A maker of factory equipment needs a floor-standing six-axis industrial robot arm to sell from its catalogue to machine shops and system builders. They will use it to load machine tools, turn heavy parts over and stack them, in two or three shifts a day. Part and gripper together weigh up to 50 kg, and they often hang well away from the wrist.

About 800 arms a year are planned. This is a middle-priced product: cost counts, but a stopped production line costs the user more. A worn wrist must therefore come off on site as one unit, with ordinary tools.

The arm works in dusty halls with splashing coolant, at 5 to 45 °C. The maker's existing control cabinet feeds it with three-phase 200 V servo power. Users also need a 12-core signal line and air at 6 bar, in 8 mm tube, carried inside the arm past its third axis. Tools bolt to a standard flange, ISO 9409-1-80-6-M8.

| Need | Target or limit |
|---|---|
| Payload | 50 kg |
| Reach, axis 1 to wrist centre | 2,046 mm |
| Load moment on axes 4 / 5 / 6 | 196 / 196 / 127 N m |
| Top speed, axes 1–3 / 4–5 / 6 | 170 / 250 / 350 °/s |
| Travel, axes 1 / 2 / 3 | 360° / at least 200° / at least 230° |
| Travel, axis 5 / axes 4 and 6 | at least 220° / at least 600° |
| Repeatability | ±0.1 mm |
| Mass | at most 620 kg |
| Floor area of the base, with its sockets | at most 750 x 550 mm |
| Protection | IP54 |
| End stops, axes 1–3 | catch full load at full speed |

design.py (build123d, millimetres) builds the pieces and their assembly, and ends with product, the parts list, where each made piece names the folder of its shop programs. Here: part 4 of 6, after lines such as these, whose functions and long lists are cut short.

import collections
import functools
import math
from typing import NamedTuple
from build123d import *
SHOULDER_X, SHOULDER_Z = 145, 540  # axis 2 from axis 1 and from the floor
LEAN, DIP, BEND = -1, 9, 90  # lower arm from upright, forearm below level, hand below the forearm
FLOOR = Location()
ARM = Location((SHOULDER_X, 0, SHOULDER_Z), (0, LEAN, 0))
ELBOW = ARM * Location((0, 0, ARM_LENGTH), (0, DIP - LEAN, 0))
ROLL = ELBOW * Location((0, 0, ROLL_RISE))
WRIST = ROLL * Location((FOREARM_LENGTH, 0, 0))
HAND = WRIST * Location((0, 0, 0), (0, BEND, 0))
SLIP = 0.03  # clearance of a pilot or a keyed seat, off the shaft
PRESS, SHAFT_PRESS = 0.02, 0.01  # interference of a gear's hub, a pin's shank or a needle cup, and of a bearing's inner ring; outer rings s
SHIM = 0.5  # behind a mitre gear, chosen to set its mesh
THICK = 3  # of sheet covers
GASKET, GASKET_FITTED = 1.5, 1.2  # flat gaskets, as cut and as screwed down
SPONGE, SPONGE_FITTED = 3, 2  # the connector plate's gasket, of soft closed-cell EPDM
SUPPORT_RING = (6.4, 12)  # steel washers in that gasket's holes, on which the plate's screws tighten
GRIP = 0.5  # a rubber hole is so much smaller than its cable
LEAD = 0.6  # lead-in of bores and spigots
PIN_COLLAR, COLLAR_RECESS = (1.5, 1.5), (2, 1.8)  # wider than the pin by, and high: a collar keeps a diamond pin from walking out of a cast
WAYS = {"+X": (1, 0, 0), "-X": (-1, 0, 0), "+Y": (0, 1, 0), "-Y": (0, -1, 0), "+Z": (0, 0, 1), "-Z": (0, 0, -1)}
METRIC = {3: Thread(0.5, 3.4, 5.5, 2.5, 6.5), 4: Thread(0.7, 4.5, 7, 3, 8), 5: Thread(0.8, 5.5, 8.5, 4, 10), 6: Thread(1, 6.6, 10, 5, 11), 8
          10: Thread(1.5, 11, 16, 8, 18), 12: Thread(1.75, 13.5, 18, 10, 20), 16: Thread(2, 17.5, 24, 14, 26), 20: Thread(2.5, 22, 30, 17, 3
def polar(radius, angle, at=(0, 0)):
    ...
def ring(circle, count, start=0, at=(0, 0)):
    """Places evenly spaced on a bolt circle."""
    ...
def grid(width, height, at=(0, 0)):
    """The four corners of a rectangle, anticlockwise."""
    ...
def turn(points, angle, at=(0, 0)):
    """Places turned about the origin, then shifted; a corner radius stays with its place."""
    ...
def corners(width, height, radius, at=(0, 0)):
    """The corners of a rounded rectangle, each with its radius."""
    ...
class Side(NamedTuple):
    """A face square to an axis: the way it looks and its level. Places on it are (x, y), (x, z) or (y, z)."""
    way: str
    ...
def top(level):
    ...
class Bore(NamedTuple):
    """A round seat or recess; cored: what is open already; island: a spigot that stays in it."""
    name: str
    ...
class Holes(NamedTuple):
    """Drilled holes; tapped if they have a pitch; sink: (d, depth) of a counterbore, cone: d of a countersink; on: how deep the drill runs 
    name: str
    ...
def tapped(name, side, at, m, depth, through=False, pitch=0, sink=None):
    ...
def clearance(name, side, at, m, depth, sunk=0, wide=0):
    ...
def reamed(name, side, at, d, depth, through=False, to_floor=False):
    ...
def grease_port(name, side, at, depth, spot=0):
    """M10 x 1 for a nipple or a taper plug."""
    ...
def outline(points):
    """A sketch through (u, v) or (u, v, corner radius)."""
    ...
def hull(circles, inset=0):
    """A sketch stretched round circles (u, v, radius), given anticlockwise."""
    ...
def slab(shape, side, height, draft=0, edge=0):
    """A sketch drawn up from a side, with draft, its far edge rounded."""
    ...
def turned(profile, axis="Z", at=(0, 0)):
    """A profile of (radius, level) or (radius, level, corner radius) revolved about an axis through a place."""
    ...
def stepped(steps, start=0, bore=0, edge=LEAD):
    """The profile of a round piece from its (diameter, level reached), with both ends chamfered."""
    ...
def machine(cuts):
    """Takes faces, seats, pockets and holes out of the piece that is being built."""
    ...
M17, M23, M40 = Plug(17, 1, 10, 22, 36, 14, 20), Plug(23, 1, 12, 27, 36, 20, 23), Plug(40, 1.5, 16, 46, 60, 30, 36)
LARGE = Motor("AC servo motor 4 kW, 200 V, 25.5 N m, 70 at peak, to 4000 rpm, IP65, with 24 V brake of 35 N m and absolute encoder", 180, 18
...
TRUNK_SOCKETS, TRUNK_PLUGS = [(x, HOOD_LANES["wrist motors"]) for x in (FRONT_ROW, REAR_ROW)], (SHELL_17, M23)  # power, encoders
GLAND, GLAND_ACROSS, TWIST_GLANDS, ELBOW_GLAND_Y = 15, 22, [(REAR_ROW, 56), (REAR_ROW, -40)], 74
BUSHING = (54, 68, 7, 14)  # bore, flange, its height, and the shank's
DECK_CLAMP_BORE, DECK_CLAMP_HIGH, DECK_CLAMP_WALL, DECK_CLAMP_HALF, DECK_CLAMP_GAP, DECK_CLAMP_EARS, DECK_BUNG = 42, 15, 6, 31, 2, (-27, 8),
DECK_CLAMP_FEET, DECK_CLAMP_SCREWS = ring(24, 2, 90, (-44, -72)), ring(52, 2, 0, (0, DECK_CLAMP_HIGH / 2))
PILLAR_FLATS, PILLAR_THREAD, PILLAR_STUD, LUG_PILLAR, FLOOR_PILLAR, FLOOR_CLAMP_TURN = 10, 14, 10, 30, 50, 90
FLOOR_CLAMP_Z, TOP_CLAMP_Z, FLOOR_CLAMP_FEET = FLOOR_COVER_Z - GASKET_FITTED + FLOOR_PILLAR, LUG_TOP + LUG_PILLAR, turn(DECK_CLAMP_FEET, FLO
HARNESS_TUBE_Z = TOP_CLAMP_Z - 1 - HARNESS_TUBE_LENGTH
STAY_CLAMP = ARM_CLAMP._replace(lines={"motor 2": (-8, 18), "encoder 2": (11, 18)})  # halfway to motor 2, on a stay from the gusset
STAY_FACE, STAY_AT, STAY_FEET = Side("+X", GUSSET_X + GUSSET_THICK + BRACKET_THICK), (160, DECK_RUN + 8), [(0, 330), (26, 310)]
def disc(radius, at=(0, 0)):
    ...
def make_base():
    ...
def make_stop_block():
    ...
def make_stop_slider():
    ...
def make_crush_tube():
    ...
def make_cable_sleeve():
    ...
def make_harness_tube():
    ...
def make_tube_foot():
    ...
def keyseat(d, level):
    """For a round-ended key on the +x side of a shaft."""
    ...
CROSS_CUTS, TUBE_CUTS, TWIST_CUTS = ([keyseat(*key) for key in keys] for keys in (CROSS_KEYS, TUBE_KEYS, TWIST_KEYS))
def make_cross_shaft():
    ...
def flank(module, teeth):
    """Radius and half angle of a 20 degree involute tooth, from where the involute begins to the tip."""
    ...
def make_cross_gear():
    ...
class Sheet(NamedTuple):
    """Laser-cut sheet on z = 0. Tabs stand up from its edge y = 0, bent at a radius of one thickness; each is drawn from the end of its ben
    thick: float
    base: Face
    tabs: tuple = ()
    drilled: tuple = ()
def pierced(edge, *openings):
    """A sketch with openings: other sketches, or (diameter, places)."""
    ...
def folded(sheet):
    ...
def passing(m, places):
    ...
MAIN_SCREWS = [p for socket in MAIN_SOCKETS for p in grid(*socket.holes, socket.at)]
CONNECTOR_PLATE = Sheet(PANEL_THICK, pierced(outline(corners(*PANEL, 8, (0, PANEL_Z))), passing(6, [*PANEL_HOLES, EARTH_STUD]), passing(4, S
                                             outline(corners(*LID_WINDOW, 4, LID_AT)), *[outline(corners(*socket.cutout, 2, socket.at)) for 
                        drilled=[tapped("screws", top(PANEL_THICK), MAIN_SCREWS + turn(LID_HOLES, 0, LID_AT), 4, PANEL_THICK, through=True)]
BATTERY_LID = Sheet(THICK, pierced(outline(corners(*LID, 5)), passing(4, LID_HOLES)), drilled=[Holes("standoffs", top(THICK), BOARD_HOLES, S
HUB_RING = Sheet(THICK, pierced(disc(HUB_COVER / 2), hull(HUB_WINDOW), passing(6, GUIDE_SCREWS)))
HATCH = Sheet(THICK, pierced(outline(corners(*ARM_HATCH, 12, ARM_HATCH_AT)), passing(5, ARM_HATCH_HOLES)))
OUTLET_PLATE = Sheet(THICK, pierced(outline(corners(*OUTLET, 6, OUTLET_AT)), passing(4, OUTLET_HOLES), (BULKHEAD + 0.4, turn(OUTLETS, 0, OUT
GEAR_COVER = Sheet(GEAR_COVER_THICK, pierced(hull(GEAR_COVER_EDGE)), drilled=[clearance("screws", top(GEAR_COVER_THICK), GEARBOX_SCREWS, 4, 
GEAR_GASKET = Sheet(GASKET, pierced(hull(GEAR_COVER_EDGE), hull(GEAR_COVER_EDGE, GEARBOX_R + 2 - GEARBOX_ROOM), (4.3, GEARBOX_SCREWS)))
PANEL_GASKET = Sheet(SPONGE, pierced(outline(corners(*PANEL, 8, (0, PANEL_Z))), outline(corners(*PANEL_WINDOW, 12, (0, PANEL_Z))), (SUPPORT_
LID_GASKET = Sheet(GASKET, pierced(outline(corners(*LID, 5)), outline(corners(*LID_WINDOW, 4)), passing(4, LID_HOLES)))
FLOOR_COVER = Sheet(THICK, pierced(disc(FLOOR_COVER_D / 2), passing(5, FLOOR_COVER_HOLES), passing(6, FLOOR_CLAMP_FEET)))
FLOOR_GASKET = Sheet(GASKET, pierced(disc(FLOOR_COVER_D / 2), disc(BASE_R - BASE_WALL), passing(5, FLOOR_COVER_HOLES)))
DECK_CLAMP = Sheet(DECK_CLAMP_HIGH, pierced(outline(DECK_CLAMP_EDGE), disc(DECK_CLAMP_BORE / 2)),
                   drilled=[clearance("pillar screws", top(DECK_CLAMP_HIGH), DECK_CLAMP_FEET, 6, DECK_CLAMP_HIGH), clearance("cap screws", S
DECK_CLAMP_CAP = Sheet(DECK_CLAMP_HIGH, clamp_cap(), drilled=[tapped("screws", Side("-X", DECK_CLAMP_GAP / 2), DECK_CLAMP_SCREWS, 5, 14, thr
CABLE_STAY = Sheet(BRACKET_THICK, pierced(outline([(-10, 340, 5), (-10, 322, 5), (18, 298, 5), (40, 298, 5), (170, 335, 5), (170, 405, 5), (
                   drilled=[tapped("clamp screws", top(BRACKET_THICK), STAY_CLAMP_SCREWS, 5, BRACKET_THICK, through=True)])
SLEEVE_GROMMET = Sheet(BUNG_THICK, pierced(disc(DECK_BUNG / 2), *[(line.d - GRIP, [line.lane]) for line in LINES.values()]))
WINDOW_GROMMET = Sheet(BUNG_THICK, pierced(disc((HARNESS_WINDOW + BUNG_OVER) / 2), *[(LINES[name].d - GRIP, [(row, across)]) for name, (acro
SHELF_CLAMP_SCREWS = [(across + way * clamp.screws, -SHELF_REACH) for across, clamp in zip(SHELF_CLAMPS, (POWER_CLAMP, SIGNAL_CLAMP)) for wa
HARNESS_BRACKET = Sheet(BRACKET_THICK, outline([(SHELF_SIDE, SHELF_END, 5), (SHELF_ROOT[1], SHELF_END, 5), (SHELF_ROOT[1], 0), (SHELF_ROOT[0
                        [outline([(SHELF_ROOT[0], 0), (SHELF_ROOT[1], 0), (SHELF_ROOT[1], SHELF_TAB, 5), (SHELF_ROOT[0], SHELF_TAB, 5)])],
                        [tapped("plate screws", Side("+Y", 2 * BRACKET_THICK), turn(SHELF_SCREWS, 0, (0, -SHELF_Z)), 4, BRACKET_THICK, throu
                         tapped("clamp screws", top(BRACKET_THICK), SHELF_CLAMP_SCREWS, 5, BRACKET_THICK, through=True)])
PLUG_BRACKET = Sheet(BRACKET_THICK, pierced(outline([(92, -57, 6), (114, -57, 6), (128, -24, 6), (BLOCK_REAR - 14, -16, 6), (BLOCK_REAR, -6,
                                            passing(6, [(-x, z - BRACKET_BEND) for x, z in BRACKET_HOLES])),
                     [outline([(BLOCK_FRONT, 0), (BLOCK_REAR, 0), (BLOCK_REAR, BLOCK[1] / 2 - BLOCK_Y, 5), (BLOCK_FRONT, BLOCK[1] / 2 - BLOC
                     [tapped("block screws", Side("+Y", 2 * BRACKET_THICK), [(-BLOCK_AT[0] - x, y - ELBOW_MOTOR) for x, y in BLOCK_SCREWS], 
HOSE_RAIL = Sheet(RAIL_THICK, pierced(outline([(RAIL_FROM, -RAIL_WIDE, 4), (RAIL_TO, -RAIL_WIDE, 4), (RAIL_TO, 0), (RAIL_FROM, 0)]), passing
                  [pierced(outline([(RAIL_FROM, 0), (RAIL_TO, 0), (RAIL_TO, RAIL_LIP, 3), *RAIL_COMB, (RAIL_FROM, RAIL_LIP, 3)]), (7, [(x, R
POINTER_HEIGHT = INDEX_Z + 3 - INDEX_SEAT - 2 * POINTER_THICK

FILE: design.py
ZERO_POINTER = Sheet(POINTER_THICK, pierced(outline([(-18, -INDEX_FOOT - 8, 4), (18, -INDEX_FOOT - 8, 4), (18, 0), (-18, 0)]), passing(5, [(y, -INDEX_FOOT) for _, y in INDEX_HOLES])),
                     [outline([(-18, 0), (18, 0), (18, POINTER_HEIGHT - 7, 2), (0, POINTER_HEIGHT, 2), (-18, POINTER_HEIGHT - 7, 2)])])


def make_connector_plate():
    return folded(CONNECTOR_PLATE)


def make_battery_lid():
    return folded(BATTERY_LID)


def make_hub_cover():
    return folded(HUB_RING)


def make_arm_hatch():
    return folded(HATCH)


def make_outlet_plate():
    return folded(OUTLET_PLATE)


def make_gear_cover():
    return folded(GEAR_COVER)


def make_gear_gasket():
    return folded(GEAR_GASKET)


def make_panel_gasket():
    return folded(PANEL_GASKET)


def make_floor_cover():
    return folded(FLOOR_COVER)


def make_floor_gasket():
    return folded(FLOOR_GASKET)


def make_deck_clamp():
    return folded(DECK_CLAMP)


def make_deck_clamp_cap():
    return folded(DECK_CLAMP_CAP)


def make_cable_stay():
    return folded(CABLE_STAY)


def make_lid_gasket():
    return folded(LID_GASKET)


def make_sleeve_grommet():
    return folded(SLEEVE_GROMMET)


def make_window_grommet():
    return folded(WINDOW_GROMMET)


def make_harness_bracket():
    return folded(HARNESS_BRACKET)


def make_plug_bracket():
    return folded(PLUG_BRACKET)


def make_hose_rail():
    return folded(HOSE_RAIL)


def make_zero_pointer():
    return folded(ZERO_POINTER)


def make_battery_board():
    with BuildPart() as board:
        extrude(pierced(outline(grid(*BOARD)), (3.2, BOARD_HOLES), (2.6, CELL_PEGS)), BOARD_THICK, dir=WAYS["+Z"])
    return board.part


# ================================================================ bought parts, drawn simply
def prism(across_flats, sides, start, height, corner=0):
    return slab(outline([(*p, corner) for p in ring(across_flats / math.cos(math.pi / sides), sides, 180 / sides)]), top(start), height)


def joined(*solids, less=(), cuts=()):
    with BuildPart() as part:
        for solid in solids:
            add(solid)
        for solid in less:
            add(solid, mode=Mode.SUBTRACT)
        machine(cuts)
    return part.part


def tube(outside, bore, start, end):
    return turned([(bore / 2, start), (outside / 2, start), (outside / 2, end), (bore / 2, end)])


def rod(d, start, end):
    return tube(d, 0, start, end)


@functools.cache
def make_screw(m, length, button=False):
    """ISO 4762, or ISO 7380."""
    head, key = METRIC[m].head / 2, METRIC[m].key
    crown = [(0.95 * m, 0), (0.95 * m, 0.09 * m), (0.84 * m, 0.24 * m), (0.38 * m, 0.55 * m)] if button else [(head, 0), (head, 0.9 * m), (head - 0.1 * m, m)]
    high = crown[-1][1]
    return joined(turned([(0, -length), (m / 2 - 0.5, -length), (m / 2, 0.5 - length), (m / 2, 0), *crown, (0, high)]), less=[prism(0.6 * m if button else key, 6, 0.45 * high, high)])


@functools.cache
def make_dowel(d, length):
    return turned(stepped([(d, length)], edge=0.1 * d))


@functools.cache
def make_diamond_pin(d, length, collar):
    """A round shank with a press fit (p6), a neck, and a head that is ground to a slip fit (g6) and relieved to two lands, which look along y."""
    rhombus = outline([(0.4 * d, 0), (0, 0.8 * d), (-0.4 * d, 0), (0, -0.8 * d)])
    under = length / 2 - COLLAR_RECESS[1]
    shank = [(d + PRESS, under), (d + PIN_COLLAR[0], under + PIN_COLLAR[1])] if collar else [(d + PRESS, length / 2 - 1)]
    return joined(turned(stepped([*shank, (0.8 * d, length / 2 + 1), (d - 0.01, length)], edge=0.1 * d)), less=[slab(pierced(disc(d), rhombus), top(length / 2 + 1), length)])


@functools.cache
def make_spring_pin(d, length):
    """ISO 8752, as it sits in its hole; its slot looks along y."""
    r, wall, taper = d / 2, 0.2 * d, 1.3
    return joined(turned([(r - wall, 0), (r - wall / 2, 0), (r, taper), (r, length - taper), (r - wall / 2, length), (r - wall, length)]), less=[slab(outline(grid(0.12 * d, d, (0, r))), top(0), length)])


@functools.cache
def make_key(d, length):
    """DIN 6885 A for a shaft of that diameter; it lies along z and stands on x = 0."""
    width, below, above = KEYS[d]
    return slab(hull([(0, (width - length) / 2, width / 2), (0, (length - width) / 2, width / 2)]), Side("+X", 0), below + above - 0.3)


def key_place(d, level):
    """In its seat on the +x side of a shaft."""
    return Pos(d / 2 - KEYS[d][1], 0, level)

@functools.cache
def make_bearing_ring(sizes, inner):
    bore, outside, width = sizes
    race, gap = bore / 2 + 0.2 * (outside - bore), 0.05 * (not inner)
    balls = [(race + gap, width), (race + gap, 0.7 * width + gap), (race + gap + 1, 0.7 * width + gap), (race + gap + 1, 0.3 * width - gap), (race + gap, 0.3 * width - gap), (race + gap, 0)]
    r, edge = (bore / 2, 0.3) if inner else (outside / 2, -0.3)
    return turned([(r + edge, 0), (r, 0.3), (r, width - 0.3), (r + edge, width), *balls])


@functools.cache
def make_o_ring(seal, pilot=0):
    """About z = 0; on a pilot of that diameter it is stretched to the floor of its groove."""
    bore = pilot - 2 * seal.deep if pilot else seal.bore
    return Solid.make_torus((bore + seal.cord) / 2, seal.cord / 2)


def face_groove(seal, side, at=(0, 0)):
    middle = seal.bore + seal.cord
    return side.at(*at) * tube(middle + seal.wide, middle - seal.wide, -seal.deep, 0)


def make_wear_sleeve(shaft):
    return tube(shaft + 2 * WEAR_WALL, shaft - WEAR_PRESS, 0, WEAR_LENGTH)


@functools.cache
def make_lip_seal(shaft, outside, width, on_sleeve=False):
    shaft += 2 * WEAR_WALL * on_sleeve
    r, h = shaft / 2, (outside - shaft) / 2
    case = [(0.93, 0), (1, 0.1), (1, 0.9), (0.93, 1), (0.76, 1), (0.72, 0.28)]
    lip = [(0.3, 0.28), (0.3, 0.95), (0.23, 0.95), (0, 0.72), (0.2, 0.28), (0.22, 0)]
    return turned([(r + a * h, b * width) for a, b in case] + [(r + a * width, b * width) for a, b in lip])


@functools.cache
def make_circlip(d, in_bore=False):
    thick, groove, _, lug, back = CIRCLIPS[d]
    way, gap = -1 if in_bore else 1, 0.2 * d
    with BuildPart() as clip:
        with BuildSketch():
            Circle(groove / 2 + (0 if in_bore else 0.8 * back))
            Circle(groove / 2 - (0.8 * back if in_bore else 0), mode=Mode.SUBTRACT)
            if lug:
                with Locations(*ring(groove + way * lug, 1, 270 - 14 - 100 / d), *ring(groove + way * lug, 1, 270 + 14 + 100 / d)):
                    Circle(lug / 2 - 0.05)
                    Circle(0.2 * lug, mode=Mode.SUBTRACT)
            Rectangle(gap, d, align=(Align.CENTER, Align.MAX), mode=Mode.SUBTRACT)
        extrude(amount=thick)
    return clip.part


def with_keyway(hub, bore, start, end, tight=0):
    width, _, depth = KEYS[bore]
    return joined(hub, less=[rod(bore - tight, start, end), slab(outline(grid(bore / 2 + depth, width, ((bore / 2 + depth) / 2, 0))), top(start), end - start)])


@functools.cache
def make_mitre(gear):
    """Its apex is the origin and its hub points to +z; a tooth and the keyway lie toward +x."""
    c, m, r = math.sqrt(0.5), gear.module, gear.module * gear.teeth / 2
    cone, toe, depth = r / c, 1 - gear.face * c / r, 2 * m * c
    side = flank(m, gear.teeth / c)
    side = [(cone - 1.25 * m, side[0][1]), *side[1:]]
    slopes = [((r + (q - cone) * c) / (r - (q - cone) * c), angle / c) for q, angle in side]
    teeth = [polar(slope, 360 * k / gear.teeth + way * angle) for k in range(gear.teeth) for way in (-1, 1) for slope, angle in slopes[::-way]]
    with BuildPart() as wheel:
        loft([Pos(0, 0, z) * outline([(u * z, v * z) for u, v in teeth]) for z in (r / 2, gear.back + 1)], ruled=True)
        add(turned([(0, toe * (r + depth)), (toe * (r - depth), toe * (r + depth)), (toe * (r + depth), toe * (r - depth)), (r + depth, r - depth), (r - 1.5 * depth, r + 1.5 * depth),
                    (gear.hub / 2, r + 1.5 * depth), (gear.hub / 2, gear.back - 1.5), (gear.hub / 2 - 2.5, gear.back), (0, gear.back)]), mode=Mode.INTERSECT)
        add(rod(gear.recess, 0, gear.floor), mode=Mode.SUBTRACT)
    return with_keyway(wheel.part, gear.bore, 0, gear.back, PRESS)


def make_spacer(sizes, length):
    return tube(sizes[1], sizes[0] + 0.1, 0, length)


def rotor_shape(motor, play=0):
    end = motor.stator + motor.brake + motor.encoder / 2
    return turned(stepped([(motor.shaft - SLIP, -motor.shoulder), (motor.shaft + 6 + play, motor.flange + 12 - play), (0.45 * motor.square + 10 * play, motor.stator - 20 + play), (motor.shaft + play, end + play)], -motor.shaft_length))


def end_thread(motor):
    return tapped("end screw", Side("-Z", -motor.shaft_length), [(0, 0)], motor.end_screw, 2.4 * motor.end_screw)


@functools.cache
def motor_parts(motor):
    """Stator, rotor, brake and encoder."""
    wide, rear, room = motor.square - 4, motor.stator + motor.brake, [rotor_shape(motor, 0.1)]
    sockets, on_cap = [Pos(x, 0, motor.socket_level) * tube(size.thread, size.thread - 4, 0, size.socket) for x, size in motor.connectors], motor.on_cap
    key = motor.shaft_length - motor.shoulder - 8
    return (joined(slab(outline(corners(motor.square, motor.square, 0.05 * motor.square)), top(0), motor.flange), turned(stepped([(motor.pilot - SLIP, 1)], -MOTOR_PILOT)), prism(wide, 8, 1, motor.stator - 1, 8),
                   less=[*room, face_groove(motor.seal, Side("-Z", 0))], cuts=[clearance("screws", top(motor.flange), motor.holes(), motor.screw, motor.flange)]),
            joined(rotor_shape(motor), key_place(motor.shaft, 4 + key / 2 - motor.shaft_length) * make_key(motor.shaft, key), cuts=[end_thread(motor)]),
            joined(prism(wide - 2, 8, motor.stator, 3, 8), prism(wide, 8, motor.stator + 3, motor.brake - 3, 8), *sockets * (not on_cap), less=room),
            joined(turned([(0, rear), (motor.cap / 2, rear), (motor.cap / 2, rear + motor.encoder, 4), (0, rear + motor.encoder)]), *sockets * on_cap, less=room))


def reducer_case(rv, *cuts, through_bolts=True):
    groove = tube(rv.body + 1, rv.body - 2 * rv.seal.deep, -PILOT_SEAL_AT - rv.seal.wide / 2, rv.seal.wide / 2 - PILOT_SEAL_AT)
    body, bore, rear, low, high = (rv.body - SLIP) / 2, rv.output / 2 + 0.05, 1.5 - rv.back, 8 - rv.back, rv.front - 8
    return joined(turned([(body - LEAD, rear), (body, LEAD + rear), (body, 0), (rv.flange / 2 - 1, 0), (rv.flange / 2, 1), (rv.flange / 2, rv.thick - 1), (rv.flange / 2 - 1, rv.thick), (body, rv.thick),
                          (body, rv.front - LEAD), (body - LEAD, rv.front), (bore, rv.front), (bore, high), (bore - 2, high), (bore - 2, low), (bore, low), (bore, rear)]),
                  less=[groove], cuts=[*[clearance("screws", top(rv.thick), rv.case_holes(), rv.screw, rv.thick)] * through_bolts, *cuts])


def reducer_carrier(rv, d, start, end, *cuts, more=(), less=()):
    """The output in its main bearings; it holds an input of diameter d between two levels."""
    drum = turned(stepped([(rv.output - SLIP, 7.9 - rv.back), (rv.output - 4, rv.front - 7.9), (rv.output - SLIP, rv.face)], -rv.back))
    return joined(drum, *more, less=[rod(d + 0.1, start, end), rod(d + 6.1, -6.1, -1.9), *less], cuts=cuts)


def reducer_input(d, start, end, bore=0):
    return turned(stepped([(d, -6), (d + 6, -2), (d, end)], start, bore))


def output_holes(rv, dowel, depth):
    return [tapped("output", top(rv.face), rv.out_holes(), rv.out_screw, depth), reamed("dowel", top(rv.face), rv.dowel(), dowel, 12)]


SWIVEL_INPUT_TOP = SWIVEL_GEAR_Z + SWIVEL_RECESS_DEEP - SWIVEL_SEAT
ROLL_INPUT_REAR = -ROLL_RV.back - ROLL_INPUT_OUT
ROLL_SEAL, ROLL_SEAL_Z = (TUBE, 47, 7), ROLL_RV.face - 4
BEND_INPUT_SEAT, TWIST_INPUT_SEAT = -CHEEK_IN - BEND_MITRE.back, LAY + TWIST_MITRE.back - TWIST_SEAT  # where the mitre gears' backs lie
TAPPED = {
    "Swivel reducer carrier": [tapped("sleeve", Side("-Z", -SWIVEL_RV.back), SLEEVE_HOLES, 6, 15), tapped("turret", top(SWIVEL_RV.face), SWIVEL_BOLTS, SWIVEL_RV.out_screw, 32)],
    "Swivel reducer input": [tapped("centre gear", top(SWIVEL_INPUT_TOP), CENTRE_HOLES, 8, 18)],
    "Shoulder reducer carrier": output_holes(SHOULDER_RV, 8, 26),
    "Elbow reducer carrier": output_holes(ELBOW_RV, 8, 26),
    "Roll reducer carrier": output_holes(ROLL_RV, 6, 17),
    "Roll reducer input": [tapped("roll gear", Side("-Z", ROLL_INPUT_REAR), ROLL_HOLES, 5, 13)],
    "Bend reducer case": [tapped("cheek", Side("-Z", 0), CHEEK_SCREWS, 6, WRIST_RV.thick, through=True), Holes("pins", Side("-Z", 0), CHEEK_PINS, CASE_PIN[0], WRIST_RV.thick, through=True)],
    "Twist reducer carrier": [tapped("tool flange", top(TWIST_RV.face), TWIST_RV.out_holes(), 6, 13), reamed("dowel", top(TWIST_RV.face), TOOL_DOWEL, 5, 8),
                              grease_port("grease outlet", top(TWIST_RV.face - TWIST_RV_FLOOR), (0, 0), 9)],
}


@functools.cache
def swivel_reducer():
    rv, height = SWIVEL_RV, SWIVEL_RV.back + SWIVEL_RV.face
    return (reducer_case(rv),
            reducer_carrier(rv, SWIVEL_INPUT, -10.1, rv.face, *TAPPED["Swivel reducer carrier"], Holes("grease way", top(rv.face), [SWIVEL_RV_WAY], 12, height, through=True),
                            reamed("dowel", top(rv.face), SWIVEL_DOWEL, 10, 16), Bore("sleeve", Side("-Z", -rv.back), SLEEVE, rv.back, fit=True),
                            less=[face_groove(rv.face_seal, top(rv.face))]),
            joined(reducer_input(SWIVEL_INPUT - SLIP, -10, SWIVEL_INPUT_TOP, SWIVEL_INPUT_BORE), cuts=TAPPED["Swivel reducer input"]))


SHOULDER_INPUT, ELBOW_INPUT = (46, DRUM_FACE - DRUM_MOTOR, 90), (36, BRACKET_FACE - ELBOW_MOTOR, 70)  # diameter, level of the motor's face, length of the axial screw


def input_seat(motor, sizes):
    return sizes[1] + motor.shaft_length + sizes[2] - 2 * motor.end_screw


@functools.cache
def arm_reducer(name, rv, motor, sizes, *grease_ways):
    """Its input gear sits on the motor's shaft. Grease passes through the carrier's middle, and through its ways."""
    d, face, _ = sizes
    start, seat = face + motor.shoulder, input_seat(motor, sizes)
    gear = with_keyway(reducer_input(d, start, seat, METRIC[motor.end_screw].clear), motor.shaft, start, face + motor.shaft_length + 1)
    ways = [Pos(*at) * rod(9, -rv.back, rv.face) for at in grease_ways] + [face_groove(PORT_SEAL, top(rv.face), at) for at in grease_ways]
    return reducer_case(rv), reducer_carrier(rv, d, -rv.back, rv.face, *TAPPED[name + " carrier"], less=[face_groove(rv.face_seal, top(rv.face)), *ways]), gear


@functools.cache
def roll_reducer():
    rv, level = ROLL_RV, 8
    ways = [Pos(*ROLL_RV_WAY) * rod(8, -rv.back, level + 4), turned(stepped([(6, ROLL_RV_WAY[1])], ROLL_RV_OUTLET[1]), "Y", (0, level)), Pos(*ROLL_RV_OUTLET) * rod(7, level - 4, rv.face),
            face_groove(ROLL_PORT_SEAL, top(rv.face), ROLL_RV_OUTLET)]
    return (reducer_case(rv),
            reducer_carrier(rv, ROLL_INPUT, -rv.back, 0.1, *TAPPED["Roll reducer carrier"], Bore("pilot", top(rv.face), ROLL_RV_RECESS, rv.face - ROLL_SEAL_Z, fit=True),
                            Bore("seal", top(ROLL_SEAL_Z), ROLL_SEAL[1], ROLL_SEAL[2] + 0.5, fit=True), Bore("way", top(rv.face), TUBE + 8, rv.face), less=ways),
            joined(reducer_input(ROLL_INPUT, ROLL_INPUT_REAR, 0, ROLL_INPUT_BORE), cuts=TAPPED["Roll reducer input"]))


def wrist_input(gear, seat, inner):
    """It reaches from the level inner inside the carrier to a shim behind the mitre gear, whose back lies at the seat."""
    way = 1 if seat > inner else -1
    shoulder, end = seat - way * SHIM, seat + way * (gear.back - gear.floor)
    shaft = turned(stepped([(gear.bore, max(end, shoulder - way))], min(end, shoulder - way)))
    return joined(reducer_input(WRIST_INPUT, *sorted((shoulder, inner))), shaft, cuts=[keyseat(gear.bore, (seat + end) / 2)])


@functools.cache
def bend_reducer():
    """Its carrier is bolted and pinned to the wrist housing by its sealed output, through which the input passes; its case turns with the cheek."""
    rv, pilot, inner = WRIST_RV, top(WRIST_RV.face + MOTOR_PILOT), 4 - WRIST_RV.back
    return (reducer_case(rv, *TAPPED["Bend reducer case"], through_bolts=False),
            reducer_carrier(rv, WRIST_INPUT, inner - 0.1, rv.face, clearance("bolts", Side("-Z", -rv.back), BEND_BOLTS, rv.out_screw, rv.back + rv.face, *WRIST_RV_SINK[::-1]),
                            reamed("dowel", top(rv.face), rv.dowel(), 6, 9), Holes("grease way", pilot, [WRIST_RV_WAY], 6, pilot.level + rv.back, through=True),
                            more=[turned(stepped([(WRIST_RV_PILOT - SLIP, pilot.level)], rv.face - 1, BEND_MITRE.hub + 6))], less=[face_groove(rv.face_seal, top(rv.face))]),
            wrist_input(BEND_MITRE, BEND_INPUT_SEAT, inner))


@functools.cache
def twist_reducer():
    rv, inner, room = TWIST_RV, TWIST_RV.face - 18, TWIST_RV.face - 16
    return (reducer_case(rv, Holes("pins", Side("-Z", 0), TWIST_PINS, CASE_PIN[0], rv.thick, through=True)),
            reducer_carrier(rv, WRIST_INPUT, -rv.back, inner + 0.1, *TAPPED["Twist reducer carrier"], Bore("pilot", top(rv.face), WRIST_RV_RECESS, TWIST_RV_FLOOR, fit=True),
                            Bore("room for the hub", Side("-Z", -rv.back), TWIST_MITRE.hub + 6, 5),
                            less=[rod(TWIST_RV_ROOM[0], room, room + TWIST_RV_ROOM[1]), Pos(*TWIST_RV_WAY) * rod(6, -rv.back, room + 1)]),
            wrist_input(TWIST_MITRE, TWIST_INPUT_SEAT, inner))


def make_coupling():
    """A steel bellows between two hubs, which clamp the motor's shaft and the twist shaft, each with its key."""
    joint = TWIST_REAR - COUPLING_X - 0.5
    folds = [(COUPLING - 10 + 6 * (k % 2), COUPLING_HUB + (COUPLING_LENGTH - 2 * COUPLING_HUB) * (k + 1) / 5) for k in range(5)]
    hub = with_keyway(turned(stepped([(COUPLING, COUPLING_HUB), *folds, (COUPLING, COUPLING_LENGTH)], 0, TWIST_SHAFT)), SMALL.shaft, 0, joint)
    return joined(with_keyway(hub, TWIST_SHAFT, 0, COUPLING_LENGTH), cuts=[Holes("clamp screws", Side("+Y", COUPLING / 2), COUPLING_SCREWS, 7, 12, through=True)])


def make_plug(size, angled):
    """On a socket; the cable leaves along +z, or +x if it is angled."""
    neck = [(size.nut - 3, size.arm + size.nose / 2 + 2)] if angled else [(size.nut - 3, size.length - 10), (size.nose, size.length)]
    arm = [turned(stepped([(size.nose, size.length)]), "X", (0, size.arm))] * angled
    return joined(turned(stepped([(size.nut, size.socket + 4), *neck], 1)), *arm, less=[rod(size.thread, 0, size.socket)])


def socket_modules(socket, floor):
    """Side by side in their frame, with their contact pins."""
    edge = -MODULE[0] * sum(module[0] for module in socket.modules) / 2
    for places, columns, rows, pin in socket.modules:
        wide = places * MODULE[0]
        with BuildPart() as module:
            with Locations((edge + wide / 2, 0, floor)):
                Box(wide - 0.6, MODULE[1], 4)
                with GridLocations((wide - 2) / columns, (MODULE[1] - 2) / rows, columns, rows):
                    Cylinder(pin / 2, 18)
        yield module.part
        edge += wide


def make_main_socket(socket):
    length, wide, high = socket.size
    case = joined(slab(outline(corners(length, wide, 4)), top(0), 4), slab(outline(corners(length - 20, wide, 5)), top(4), high - 4),
                  slab(outline(corners(socket.cutout[0] - 2, socket.cutout[1] - 2, 2)), Side("-Z", 0), 12),
                  *[turned(stepped([(5, wide / 2 + 3)], -wide / 2 - 3), "Y", (way * (length / 2 - 24), high - 9)) for way in (-1, 1)],
                  less=[slab(outline(corners(length - 28, wide - 8, 3)), top(high - 12), 12)], cuts=[clearance("screws", top(4), grid(*socket.holes), 4, 4)])
    return joined(case, *socket_modules(socket, high - 12))


def make_user_socket():
    return joined(turned(stepped([(BULKHEAD, 0), (20, 4)], -15)), less=[tube(12, 8.4, -5, 4)])


def make_air_bulkhead():
    return joined(turned(stepped([(14, -15), (BULKHEAD, 0), (14, 14)], -22, 6)), prism(19, 6, 0, 5), less=[rod(6, -1, 6), rod(AIR_D + 0.2, -22, -8), rod(AIR_D + 0.2, 0, 14)])


def make_lock_nut():
    return joined(prism(19, 6, 0, 2.8), less=[rod(BULKHEAD, 0, 3)])


def make_hose_elbow():
    return joined(turned(stepped([(10, 0), (14, 24)], -7)), prism(14, 6, 0, 6), turned(stepped([(HOSE_D + 6, 26)]), "X", (0, 18)), less=[turned(stepped([(HOSE_D + 0.2, 27)], 12), "X", (0, 18))])


def make_grease_nipple():
    return joined(turned([(0, -5.5), (4.5, -5.5), (5, -5), (5, 1), (3, 5), (2.6, 8.5), (3.25, 10.5), (2.2, 12.5), (0, 12.5)]), prism(11, 6, 0, 4))


def make_taper_plug(d, length):
    """DIN 906: it seals in its thread."""
    return joined(turned(stepped([(d, 0)], -length)), less=[prism(d / 2, 6, -length / 2, length)])


def make_nut():
    """ISO 4032 M6."""
    return joined(prism(10, 6, 0, NUT_HIGH), less=[rod(6, 0, NUT_HIGH)])


def make_toothed_washer():
    """DIN 6797 A for M6, pressed flat."""
    return joined(tube(11, 6.4, 0, STAR_THICK), less=[Pos(*at) * rod(1.8, 0, STAR_THICK) for at in ring(10.6, 8)])


def make_ring_terminal():
    """Its wire leaves along +x."""
    return joined(rod(12, 0, LUG_THICK), slab(outline(grid(14, 4.8, (7, 0))), top(0), LUG_THICK), turned(stepped([(LUG_BARREL, LUG_LENGTH)], 12), "X", (0, LUG_BARREL / 2)),
                  less=[rod(6.4, 0, LUG_THICK), turned(stepped([(EARTH_D, LUG_LENGTH + 1)], 19), "X", (0, LUG_BARREL / 2))])


def make_eye_bolt():
    return joined(turned(stepped([(16, 0), (35, 8), (22, 12)], -27)), Solid.make_torus(24.5, 7, Plane((0, 0, 32), z_dir=WAYS["-Y"])))


def make_buffer(d):
    stud = BUFFER_STUD / 2
    return turned([(0, -2 * BUFFER_STUD), (stud - 0.5, -2 * BUFFER_STUD), (stud, 0.5 - 2 * BUFFER_STUD), (stud, 0), (d / 2, 0), (d / 2, BUFFER_HIGH, 2), (0, BUFFER_HIGH)])


def make_pillar(length, stud=0):
    """A hexagon with M6 threads in both ends, or with a stud on the lower one."""
    return joined(prism(PILLAR_FLATS, 6, 0, length), rod(6, -stud, length), less=[rod(6, length - PILLAR_THREAD, length), *[rod(6, 0, PILLAR_THREAD)] * (not stud)])


def make_sleeve_bushing():
    """Its slit shank snaps into the sleeve, whose end lies on z = 0."""
    (bore, flange, high, shank), (bead, start, end), neck = BUSHING, BUSHING_BEAD, SLEEVE_BORE / 2 - 0.1
    return joined(turned([(bore / 2, -high, high - 1.5), (flange / 2, -high, 1), (flange / 2, 0), (neck, 0), (neck, start), (bead / 2, start), (bead / 2, start + 1), (neck, end), (neck - LEAD, shank), (bore / 2, shank, 0.5)]),
                  less=[slab(outline(turn(grid(flange, 1.5), angle)), top(0), shank) for angle in range(0, 180, 45)])


def make_harness_clamp(clamp):
    """Split through its rows of holes; its two screws draw the layers onto the cables."""
    long, wide, high = clamp.size
    return joined(slab(outline(corners(long, wide, 2)), top(0), high),
                  cuts=[*[Holes("cable", Side("+X", long / 2), [at], LINES[name].d - GRIP, long, through=True) for name, at in clamp.lines.items()],
                        clearance("screws", top(high), ring(2 * clamp.screws, 2, 90), 5, high, clamp.sink)])


def make_plug_block():
    """Two sockets for the trunk, and glands for the leads to the wrist motors and to encoder 3."""
    glands, centred = [*[(FRONT_ROW, way * y) for way in (-1, 1) for y in (DRIVE_ACROSS, GLAND_ACROSS)], *TWIST_GLANDS], Pos(-BLOCK_AT[0], 0)
    return joined(slab(outline(corners(*BLOCK[:2], 4)), top(0), BLOCK[2], edge=2), *[centred * Pos(*at) * turned(stepped([(GLAND, BLOCK[2] + BLOCK_BOSS)], 5)) for at in glands],
                  *[centred * Pos(*at) * tube(size.thread, size.thread - 4, BLOCK[2], BLOCK[2] + size.socket) for at, size in zip(TRUNK_SOCKETS, TRUNK_PLUGS)],
                  turned(stepped([(GLAND, BLOCK[0] / 2 + BLOCK_BOSS)], BLOCK[0] / 2 - 5), "X", (ELBOW_GLAND_Y, BLOCK[2] / 2)), cuts=[clearance("screws", top(BLOCK[2]), BLOCK_SCREWS, 4, BLOCK[2], BLOCK_SINK)])


# ================================================================ placing, and the order of assembly
COUNTS, BODIES, PLACED, STANDARD = collections.Counter(), {"base": []}, {}, {}


def put(name, body, piece, *places, title=None):
    """Copies of a piece, noted under their body and under the title by which the order of assembly calls them."""
    for place in places:
        COUNTS[name] += 1
        BODIES.setdefault(body, []).append(f"{name}-{COUNTS[name]}")
        PLACED.setdefault(title or name, []).append((BODIES[body][-1], place, piece))
    return [place * piece for place in places]


def screws(title, m, length, body, frame, side, places, button=False):
    """Cap screws are class 12.9, in aluminium drawn to the torque of 8.8. All get a sealing thread locker, which isn't drawn"""
    name = f"{'Button screw' if button else 'Screw'} M{m}x{length}"
    STANDARD[name] = {"bought": f"{'ISO7380' if button else 'ISO4762'} M{m}x{length}", "finish": "zinc steel" if button else "blackened steel"}
    return put(name, body, make_screw(m, length, button), *[frame * side.at(*at) for at in places], title=title)


def dowels(title, d, length, body, frame, side, places):
    """Half in each of the two pieces that meet at the side."""
    STANDARD[f"Dowel {d}x{length}"] = {"bought": f"ISO2338 {d}x{length}"}
    return put(f"Dowel {d}x{length}", body, make_dowel(d, length), *[frame * side.down(length / 2).at(*at) for at in places], title=title)


def radial(places, about=(0, 0)):
    """Each place with the angle that points away from a centre."""
    return [(u, v, math.degrees(math.atan2(v - about[1], u - about[0]))) for u, v in places]


def diamond_pins(title, d, length, body, frame, side, places, about=(0, 0), collar=False):
    """The shank is pressed in under the side. A pilot or a round dowel centres the joint; the lands stand across the line to it, and only set the angle."""
    name, pin = f"{'Collar diamond' if collar else 'Diamond'} pin {d}x{length}", make_diamond_pin(d, length, collar)
    STANDARD[name] = bought(f"diamond locating pin {d} x {length}{' with collar' * collar}, hardened and ground, shank p6, head g6", "hardened steel", "bright steel", pin.volume * 0.00785)
    return put(name, body, pin, *[frame * side.down(length / 2).at(*at) for at in radial(places, about)], title=title)


def spring_pins(title, d, length, body, frame, side, places):
    """Half in each piece; a place is (u, v, angle), and turns the slot into the line of the load."""
    name, pin = f"Spring pin {d}x{length}", make_spring_pin(d, length)
    STANDARD[name] = bought(f"slotted spring pin ISO 8752 {d} x {length}, heavy duty", "spring steel", "oiled spring steel", pin.volume * 0.00785)
    return put(name, body, pin, *[frame * side.down(length / 2).at(*at) for at in places], title=title)


def keys(title, body, frame, d, level):
    width, below, above = KEYS[d]
    sizes = width, round(below + above - 0.3), KEY_LENGTH[d]
    STANDARD["Key {0}x{2}".format(*sizes)] = bought("round-ended key {} x {} x {} to DIN 6885".format(*sizes), "steel C45", "bright steel", make_key(d, KEY_LENGTH[d]).volume * 0.00785)
    return put("Key {0}x{2}".format(*sizes), body, make_key(d, KEY_LENGTH[d]), frame * key_place(d, level), title=title)


def o_rings(title, seal, body, *places, pilot=0):
    """On a pilot, about each place; or in the groove of the face that each place stands on."""
    name = "O-ring {}x{}".format(*seal)
    STANDARD[name] = {"bought": "ORING {}x{}".format(*seal)}
    return put(name, body, make_o_ring(seal, pilot), *[place * Pos(0, 0, 0 if pilot else seal.cord / 2 - seal.deep) for place in places], title=title)


def copies(*titles):
    return [name for title in titles for name, _, _ in PLACED[title]]


def copy(title):
    return copies(title)[0]


def spot(frame, *at):
    return [round(v, 3) for v in (frame * Pos(*at)).position]


def heading(frame, *way):
    return [round(v, 6) for v in ((frame * Pos(*way)).position - frame.position).normalized()]


def fit(*titles, way=None, frame=FLOOR, travel=None, path=None):
    """A step of the order. The pieces come along their own z unless a way or a path in a frame is given."""
    step = {"put": list(titles) if titles[0][0] == "@" else copies(*titles)}
    if path:
        return {**step, "path": [[round(v, 3) for v in (frame * Pos(*move)).position - frame.position] for move in path]}
    if way:
        return {**step, "from": heading(frame, *WAYS.get(way, way)), "travel": travel or 60}
    _, place, piece = PLACED[titles[0]][0]
    return {**step, "from": heading(place, 0, 0, 1), "travel": travel or round(piece.bounding_box().size.Z + 10)}


def each(*titles):
    return [fit(title) for title in titles]


def aside(name, *steps, **way_in):
    """A group that is built on the bench, then put in."""
    return [{"group": name, "steps": list(steps)}, fit("@" + name, **way_in)]


def threads(cuts):
    return [{"male": False, "d": c.d, "pitch": c.pitch, "from": spot(c.side.at(*p), 0, 0, 0), "to": spot(c.side.at(*p), 0, 0, -c.depth)} for c in cuts if c.pitch for p in c.at]


def thread(male, d, pitch, start, end, x=0, y=0):
    return {"male": male, "d": d, "pitch": pitch, "from": [x, y, start], "to": [x, y, end]}


def bought(title, material, finish, grams, *threaded):
    return {"bought": title, "material": material, "finish": finish, "grams": round(grams, 1), **({"threads": list(threaded)} if threaded else {})}


def unit(title, kg, names, parts, material, finishes, threaded):
    """The parts of one bought unit share its mass."""
    whole = sum(part.volume for part in parts)
    return {name: bought(title, material, finish, 1000 * kg * part.volume / whole, *threaded.get(name, ())) for name, part, finish in zip(names, parts, finishes)}


def motor_pieces(size, motor):
    names = [f"{size} motor {part}" for part in ("stator", "rotor", "brake", "encoder")]
    sockets = [thread(True, size.thread, size.pitch, motor.socket_level, motor.socket_level + size.socket, x) for x, size in motor.connectors]
    return unit(motor.title, motor.kg, names, motor_parts(motor), "steel, copper and aluminium", ("black paint", "bright steel", "black paint", "black plastic"),
                {names[1]: threads([end_thread(motor)]), names[2 + motor.on_cap]: sockets})


def reducer_pieces(name, rv, parts):
    names = [f"{name} {part}" for part in ("case", "carrier", "input")]
    return unit(rv.title, rv.kg, names, parts, "hardened steel", (GREY, "bright steel", "bright steel"), {n: threads(TAPPED.get(n, ())) for n in names})


def bearing_pieces(number, sizes, grams, suffix=""):
    """Open where the grease must pass through it."""
    names = [f"Bearing {number} {ring_name}" for ring_name in ("inner", "outer")]
    return unit("deep groove ball bearing {}{}, {} x {} x {}".format(number, suffix, *sizes), grams / 1000, names, [make_bearing_ring(sizes, inner) for inner in (True, False)], "bearing steel 100Cr6", ["bright steel"] * 2, {})


def route(body, frame, d, *corners_on_the_way):
    """A cable's way along straights that are joined by bends."""
    points = [Vector(spot(frame, *p)) for p in corners_on_the_way]
    ways = [(b - a).normalized() for a, b in zip(points, points[1:])]
    through = [(points[0], ways[0])]
    for p, before, after in zip(points[1:], ways, ways[1:]):
        reach = BEND_RADIUS * d * math.tan(math.radians(before.get_angle(after)) / 2)
        through += [(p - before * reach, before), (p + after * reach, after)]
    through.append((points[-1], ways[-1]))
    apart = [a for a, b in zip(through, through[1:]) if (b[0] - a[0]).dot(a[1]) > 1] + through[-1:]
    return [[body, [round(v, 3) for v in p], [round(v, 4) for v in way]] for p, way in apart]


def hanging(body, *points):
    """A hose's way on a smooth curve."""
    spots = [Vector(p) for p in points]
    return [[body, list(p), [round(v, 4) for v in (b - a).normalized()]] for p, a, b in zip(points, spots[:1] + spots, spots[1:] + spots[-1:])]


def cable(d, finish, *parts):
    return {"d": d, "finish": finish, "through": [point for part in parts for point in part]}


def from_base(name):
    """From its connector straight through its clamp, down to the floor, and up through the clamp under the sleeve."""
    d, lane, (side, run), _ = LINES[name]
    middle, (across, high) = next((middle, clamp.lines[name]) for middle, clamp in zip(SHELF_CLAMPS, (POWER_CLAMP, SIGNAL_CLAMP)) if name in clamp.lines)
    clamped = (middle + across, SHELF_Z + BRACKET_THICK + high)
    return route("base", FLOOR, d, (PANEL_IN + 8, *clamped), (SHELF_CLAMP_X + 36, *clamped), (FLOOR_RUN, side, run), (*lane, run), (*lane, FLOOR_CLAMP_Z + 2 * BUNG_THICK))


def over_top(name, *onward):
    """Through the top clamp, up to its level and onward."""
    d, lane, _, rise = LINES[name]
    return route("turret", FLOOR, d, (*lane, TOP_CLAMP_Z - BUNG_THICK), (*lane, rise), *onward)


def through_stay(name):
    """Down between the motors, and straight through the clamp on the stay."""
    across, high = STAY_CLAMP.lines[name]
    level = STAY_AT[1] + across
    return [(*STAY_FALLS[name], LINES[name].rise), (*STAY_FALLS[name], level), *[(STAY_FACE.level + high, STAY_AT[0] + along, level) for along in (-60, 30)]]


def along_bar(angle, radius, across, y, at=(0, 0)):
    x, z = turn([(radius, across)], angle, at)[0]
    return x, y, z

def into_hub(duct, bar, across, row, at=(0, 0)):
    """From a duct's clamp through the hub's cover to the mouth of the clamp on the guide."""
    covered, inside = COVER_RUN - row, ARM_RUN - row
    return [along_bar(bar, HUB_VEER[across > 0], across, covered, at),
            *[along_bar(duct.guide, radius, across, y, at) for radius, y in ((HUB_LEG - row, covered), (HUB_LEG - row, inside), (GUIDE_ROOT, inside))]]


def trunk(name, *end):
    """One of the five lines that run from the base through both ducts and the lower arm to the elbow."""
    (d, *_, level), (across, row), side, fall = LINES[name], TRUNK[name], HOOD_LANES[name], TRUNK_FALLS[name]
    covered, bracket = COVER_RUN - row, BRACKET_RUN + row
    post = turn([(row, across)], SHOULDER_BAR, SHOULDER_POST_AT)[0]
    rise = turn([(BRACKET_LANES[name], -across)], ELBOW_BAR)[0]
    clamped = [(*at, 90) for at in ring(ARM_CLAMP.size[0], 2, -90, ARM_HATCH_AT)]
    return [from_base(name),
            over_top(name, (post[0], fall, level), (post[0], fall, post[1]), (post[0], covered, post[1]), along_bar(SHOULDER_BAR, CLAMP_AT + 50, across, covered, SHOULDER),
                     *into_hub(SHOULDER_DUCT, SHOULDER_BAR, across, row, SHOULDER)),
            [["lower arm", spot(ARM, *along_bar(angle, 0, -across, ARM_RUN - row, at)), heading(ARM, *along_bar(angle, 1, 0, 0))] for *at, angle in SHOULDER_LOOP + clamped + ELBOW_LOOP],
            route("elbow", ELBOW, d, *into_hub(ELBOW_DUCT, ELBOW_BAR, -across, row)[::-1], along_bar(ELBOW_BAR, ELBOW_POST + row, -across, covered),
                  along_bar(ELBOW_BAR, ELBOW_POST + row, -across, bracket), (rise[0], bracket, rise[1]), (rise[0], side, rise[1]),
                  (rise[0] - (DRUM_RUN + 8 - rise[1]) * math.tan(math.radians(ELBOW_BAR)) - 12, side, DRUM_RUN), *end)]


GREY, DARK = "#868c8a paint", "#39423f paint"
AXIS_2, CARRIER = Pos(SHOULDER_X, 0, SHOULDER_Z), Pos(0, 0, SWIVEL_SEAT)
SWIVEL_TOOTH = mate(0, SWIVEL_ANGLE, SWIVEL_GEAR, SWIVEL_PINION)
DRIVE_TOOTH = 180
ROLL_TOOTH, BEND_TOOTH = (mate(DRIVE_TOOTH, angle, DRIVE_GEAR, DRIVE_PINION) for angle in (ROLL_ANGLE, BEND_ANGLE))
BEND_INPUT_TOOTH, CROSS_TOOTH = 180 + 180 / BEND_MITRE.teeth, 180 + 180 / TWIST_MITRE.teeth
LAY_TOOTH = mate(CROSS_TOOTH + BEND, 0, CROSS_TEETH, CROSS_TEETH)
TWIST_INPUT_TOOTH = LAY_TOOTH + 180 / TWIST_MITRE.teeth
SWIVEL_FACE_AT, SHOULDER_FACE_AT, ELBOW_FACE_AT = top(SWIVEL_MOTOR_Z).at(*SWIVEL_MOTOR), Side("+Y", DRUM_MOTOR).at(*SHOULDER, 90), ELBOW * Side("+Y", ELBOW_MOTOR).at(0, 0, 270)
PLATE, STOOL = Side("-X", PLATE_REAR), Side("-X", PLATE_REAR - STOOL_LENGTH)
WRIST_MOTORS = {"roll": ROLL * PLATE.at(*ROLL_MOTOR, 90), "bend": ROLL * PLATE.at(*BEND_MOTOR, 90), "twist": ROLL * STOOL.at(0, 0, 270)}
TUBE_AT, TWIST_AT = ROLL * Side("+X", 0).at(0, 0, DRIVE_TOOTH), ROLL * Side("+X", 0).at()
CROSS_AT = {"cross shaft": WRIST * Side("+Y", 0).at(0, 0, CROSS_TOOTH), "lay shaft": HAND * Side("+Y", 0).at(LAY, 0, LAY_TOOTH)}
BEND_INPUT_AT, TWIST_INPUT_AT = WRIST * Side("-Y", 0).at(0, 0, BEND_INPUT_TOOTH), HAND * Side("+X", LAY).at(0, 0, TWIST_INPUT_TOOTH)
PANEL_OUT, OUTLET_TOP = Side("-X", PANEL_IN - PANEL_THICK), top(OUTLET_Z + THICK)
LID_PLACE = Side("+X", PANEL_OUT.level - GASKET_FITTED - THICK).at(*LID_AT)
SHELF_PLACE, SHELF_CLAMP_X = top(SHELF_Z).at(PANEL_IN + 2 * BRACKET_THICK, 0, 90), PANEL_IN + 2 * BRACKET_THICK + SHELF_REACH
GEAR_COVER_TOP = Side("+Y", GEARBOX_FACE + GASKET_FITTED + GEAR_COVER_THICK)
MOTOR_FACE = Side("-Z", 0).at()
SHOULDER_STOP_SEAT, ELBOW_STOP_SEAT = Side("-Y", SHOULDER_STOP_Y), Side("-Y", BRACKET_FACE)
STOPS = {**{name: ("turret", stop.on(SHOULDER_STOP_SEAT, SHOULDER)) for name, stop in zip(("rear stop", "front stop"), SHOULDER_STOPS)},
         **{name: ("elbow", ELBOW * stop.on(ELBOW_STOP_SEAT)) for name, stop in zip(("back stop", "fold stop"), ELBOW_STOPS)}}
BUFFER_SEAT = Side("+Y", STOP_BLOCK[1] / 2).at(0, STOP_BUFFER_Z)
FLOOR_COVER_UNDER = Side("-Z", FLOOR_COVER_Z - GASKET_FITTED - THICK)
SLIDER_AT = top(SLIDER_Z).at(0, 0, STOP_PIN_ANGLE + 180)
SWIVEL_CLAMPS = [("floor", "base", top(FLOOR_CLAMP_Z).at(0, 0, FLOOR_CLAMP_TURN)), ("top", "turret", top(TOP_CLAMP_Z).at())]
GUIDE_FOOT = Side("+Y", HUB_PAD_Y + THICK)
GUIDES = [("shoulder", "turret", AXIS_2 * GUIDE_FOOT.at(0, 0, SHOULDER_DUCT.guide)), ("elbow", "elbow", ELBOW * GUIDE_FOOT.at(0, 0, ELBOW_DUCT.guide))]


def up(z):
    return Pos(0, 0, z)


if __name__ == "__main__":
    LARGE_PARTS, MEDIUM_PARTS, SMALL_PARTS = motor_parts(LARGE), motor_parts(MEDIUM), motor_parts(SMALL)
    SHOULDER_PARTS, ELBOW_PARTS = arm_reducer("Shoulder reducer", SHOULDER_RV, LARGE, SHOULDER_INPUT, ARM_GREASE), arm_reducer("Elbow reducer", ELBOW_RV, MEDIUM, ELBOW_INPUT)
    stop_block, hub_cover, arm_clamp, clamp, nipple, screw_plug = make_stop_block(), make_hub_cover(), make_harness_clamp(ARM_CLAMP), make_harness_clamp(DUCT_CLAMP), make_grease_nipple(), make_taper_plug(10, 8)
    cross_shaft, cross_gear, hub_plug, lock_nut, user_socket, air_bulkhead = make_cross_shaft(), make_cross_gear(), make_taper_plug(HUB_PLUG[0], HUB_PLUG[2]), make_lock_nut(), make_user_socket(), make_air_bulkhead()
    power_plug, angled_plug, hose_elbow, pinion_washer = make_plug(M40, True), make_plug(M23, True), make_hose_elbow(), tube(25, METRIC[6].clear, 0, 3)
    needles, inner_needles = (turned(stepped([(outside, width)], 0, bore + 0.06, 0.3)) for bore, outside, width in (NEEDLES, INNER_NEEDLES))
    M1_PLUGS, M2_PLUGS, M3_PLUGS = LARGE.plugs(SWIVEL_FACE_AT, -90, -90), LARGE.plugs(SHOULDER_FACE_AT, 180, -90), MEDIUM.plugs(ELBOW_FACE_AT, 90, 90)
    assembly = Compound(children=[
        *put("Base", "base", make_base(), FLOOR),  # Base
        *put("Floor gasket", "base", make_floor_gasket(), up(FLOOR_COVER_Z - GASKET_FITTED)),  # Floor gasket
        *put("Floor cover", "base", make_floor_cover(), up(FLOOR_COVER_UNDER.level)),  # Floor cover
        *screws("floor cover screws", 5, 12, "base", FLOOR, FLOOR_COVER_UNDER, FLOOR_COVER_HOLES, True),  # Button screw M5x12
        *put("Floor pillar", "base", make_pillar(FLOOR_PILLAR), *[top(FLOOR_CLAMP_Z - FLOOR_PILLAR).at(*at) for at in FLOOR_CLAMP_FEET]),  # Floor pillar
        *screws("floor pillar screws", 6, 12, "base", FLOOR, FLOOR_COVER_UNDER, FLOOR_CLAMP_FEET, True),  # Button screw M6x12
        *[bung for k in range(2) for bung in put("Sleeve grommet", "base", make_sleeve_grommet(), up(FLOOR_CLAMP_Z + k * BUNG_THICK), title=f"floor bung {k + 1}")],  # Sleeve grommet
        *put("Lip seal 70", "base", make_lip_seal(*PAN_SEAL, True), up(PAN_FLOOR - PAN_SEAL[2])),  # Lip seal 70
        *put("Grease plug", "base", screw_plug, DRAIN.down(1).at(0, DRAIN_Z), title="drain plug"),  # Grease plug
        *put("Stop slider", "slider", make_stop_slider(), SLIDER_AT),  # Stop slider
        *[piece for k, nose in enumerate(SLIDER_NOSES) for piece in put("Crush tube", "slider", make_crush_tube(), SLIDER_AT * nose * Side("+X", CRUSH_ROOT).at(), title=f"crush tube {k + 1}")],  # Crush tube
        *put("Panel gasket", "base", make_panel_gasket(), Side("+X", PANEL_IN).at()),  # Panel gasket
        *put("Support ring", "base", make_spacer(SUPPORT_RING, SPONGE_FITTED), *[Side("+X", PANEL_IN).at(*at) for at in PANEL_HOLES]),  # Support ring
        *put("Connector plate", "base", make_connector_plate(), PANEL_OUT.back().at()),  # Connector plate
        *screws("panel screws", 6, 16, "base", FLOOR, PANEL_OUT, PANEL_HOLES),  # Screw M6x16
        *put("Main socket", "base", make_main_socket(POWER_SOCKET), PANEL_OUT.at(*POWER_SOCKET.at)),  # Main socket
        *put("Signal socket", "base", make_main_socket(SIGNAL_SOCKET), PANEL_OUT.at(*SIGNAL_SOCKET.at)),  # Signal socket
        *screws("socket screws", 4, 8, "base", FLOOR, PANEL_OUT.down(-4), MAIN_SCREWS),  # Screw M4x8
        *put("User socket", "base", user_socket, PANEL_OUT.at(*USER_SOCKET), title="user inlet"),  # User socket
        *put("Air bulkhead", "base", air_bulkhead, PANEL_OUT.at(*AIR_INLET), title="air inlet"),  # Air bulkhead
        *put("Lock nut", "base", lock_nut, *[Side("+X", PANEL_IN).at(*at) for at in (USER_SOCKET, AIR_INLET)], title="inlet nuts"),  # Lock nut
        *put("Earth terminal", "base", make_ring_terminal(), Side("+X", PANEL_IN).at(*EARTH_STUD, 180)),  # Earth terminal
        *screws("earth screw", 6, 20, "base", FLOOR, Side("+X", PANEL_IN + LUG_THICK), [EARTH_STUD]),  # Screw M6x20
        *put("Toothed washer", "base", make_toothed_washer(), PANEL_OUT.at(*EARTH_STUD)),  # Toothed washer
        *[nut for k, title in enumerate(("earth nut", "site earth nut")) for nut in put("Earth nut", "base", make_nut(), PANEL_OUT.down(-STAR_THICK - k * NUT_HIGH).at(*EARTH_STUD), title=title)],  # Earth nut
        *put("Harness bracket", "base", make_harness_bracket(), SHELF_PLACE),  # Harness bracket
        *screws("harness bracket screws", 4, 10, "base", FLOOR, PANEL_OUT, SHELF_SCREWS, True),  # Button screw M4x10
        *put("Power clamp", "base", make_harness_clamp(POWER_CLAMP), Pos(SHELF_CLAMP_X, SHELF_CLAMPS[0], SHELF_Z + BRACKET_THICK), title="base clamps"),  # Power clamp
        *put("Signal clamp", "base", make_harness_clamp(SIGNAL_CLAMP), Pos(SHELF_CLAMP_X, SHELF_CLAMPS[1], SHELF_Z + BRACKET_THICK), title="base clamps"),  # Signal clamp
        *screws("base clamp screws", 5, 55, "base", SHELF_PLACE, top(BRACKET_THICK + POWER_CLAMP.size[2] - POWER_CLAMP.sink), SHELF_CLAMP_SCREWS),  # Screw M5x55
        *put("Lid gasket", "base", make_lid_gasket(), LID_PLACE * up(THICK)),  # Lid gasket
        *put("Battery lid", "base", make_battery_lid(), LID_PLACE),  # Battery lid
        *put("Standoff", "base", tube(STANDOFF[0], 3, 0, STANDOFF[1]), *[LID_PLACE * Pos(*at) for at in BOARD_HOLES]),  # Standoff
        *put("Battery board", "base", make_battery_board(), LID_PLACE * up(STANDOFF[1])),  # Battery board
        *screws("board screws", 3, 6, "base", LID_PLACE, top(STANDOFF[1] + BOARD_THICK), BOARD_HOLES, True),  # Button screw M3x6
        *screws("lid screws", 4, 8, "base", LID_PLACE, Side("-Z", 0), LID_HOLES, True),  # Button screw M4x8
        *put("Zero pointer", "base", make_zero_pointer(), top(INDEX_SEAT).at(INDEX_X, 0, -90)),  # Zero pointer
        *screws("pointer screws", 5, 12, "base", FLOOR, top(INDEX_SEAT + POINTER_THICK), INDEX_HOLES, True),  # Button screw M5x12

        *put("Swivel reducer case", "base", swivel_reducer()[0], up(SWIVEL_SEAT), title="reducer 1"),  # Swivel reducer case
        *put("Swivel reducer carrier", "turret", swivel_reducer()[1], CARRIER, title="reducer 1"),  # Swivel reducer carrier
        *put("Swivel reducer input", "swivel gear", swivel_reducer()[2], up(SWIVEL_SEAT), title="reducer 1"),  # Swivel reducer input
        *screws("reducer 1 screws", 12, 50, "base", FLOOR, top(SWIVEL_SEAT + SWIVEL_RV.thick), SWIVEL_RV.case_holes()),  # Screw M12x50
        *o_rings("reducer 1 ring", SWIVEL_RV.seal, "base", up(SWIVEL_SEAT - PILOT_SEAL_AT), pilot=SWIVEL_RV.body),  # O-ring 294x3
        *put("Cable sleeve", "turret", make_cable_sleeve(), CARRIER * up(SLEEVE_Z - SWIVEL_SEAT)),  # Cable sleeve
        *put("Wear sleeve 70", "turret", make_wear_sleeve(SLEEVE), up(PAN_FLOOR - PAN_SEAL[2])),  # Wear sleeve 70
        *[r for title, z in zip(("lower sleeve ring", "upper sleeve ring"), SLEEVE_RINGS_Z) for r in o_rings(title, SLEEVE_RING, "turret", up(z), pilot=SLEEVE)],  # O-ring 65x2.5
        *put("Sleeve bushing", "turret", make_sleeve_bushing(), up(SLEEVE_Z - SLEEVE_TAIL)),  # Sleeve bushing
        *put("Tube foot", "turret", make_tube_foot(), Side("-Z", DECK_TOP).at()),  # Tube foot
        *put("Harness tube", "turret", make_harness_tube(), up(HARNESS_TUBE_Z)),  # Harness tube
        *put("Lug pillar", "turret", make_pillar(LUG_PILLAR, PILLAR_STUD), *[top(LUG_TOP).at(*at) for at in DECK_CLAMP_FEET]),  # Lug pillar
        *[bung for k, title in enumerate(("tube bung", "top bung 1", "top bung 2"), -1) for bung in put("Sleeve grommet", "turret", make_sleeve_grommet(), up(TOP_CLAMP_Z + k * BUNG_THICK), title=title)],  # Sleeve grommet
        *[piece for end, body, place in SWIVEL_CLAMPS for piece in put("Deck clamp", body, make_deck_clamp(), place, title=end + " clamp")],  # Deck clamp
        *[piece for end, body, place in SWIVEL_CLAMPS for piece in put("Deck clamp cap", body, make_deck_clamp_cap(), place, title=end + " cap")],  # Deck clamp cap
        *[screw for end, body, place in SWIVEL_CLAMPS for screw in screws(end + " clamp screws", 6, 25, body, place, top(DECK_CLAMP_HIGH), DECK_CLAMP_FEET)],  # Screw M6x25
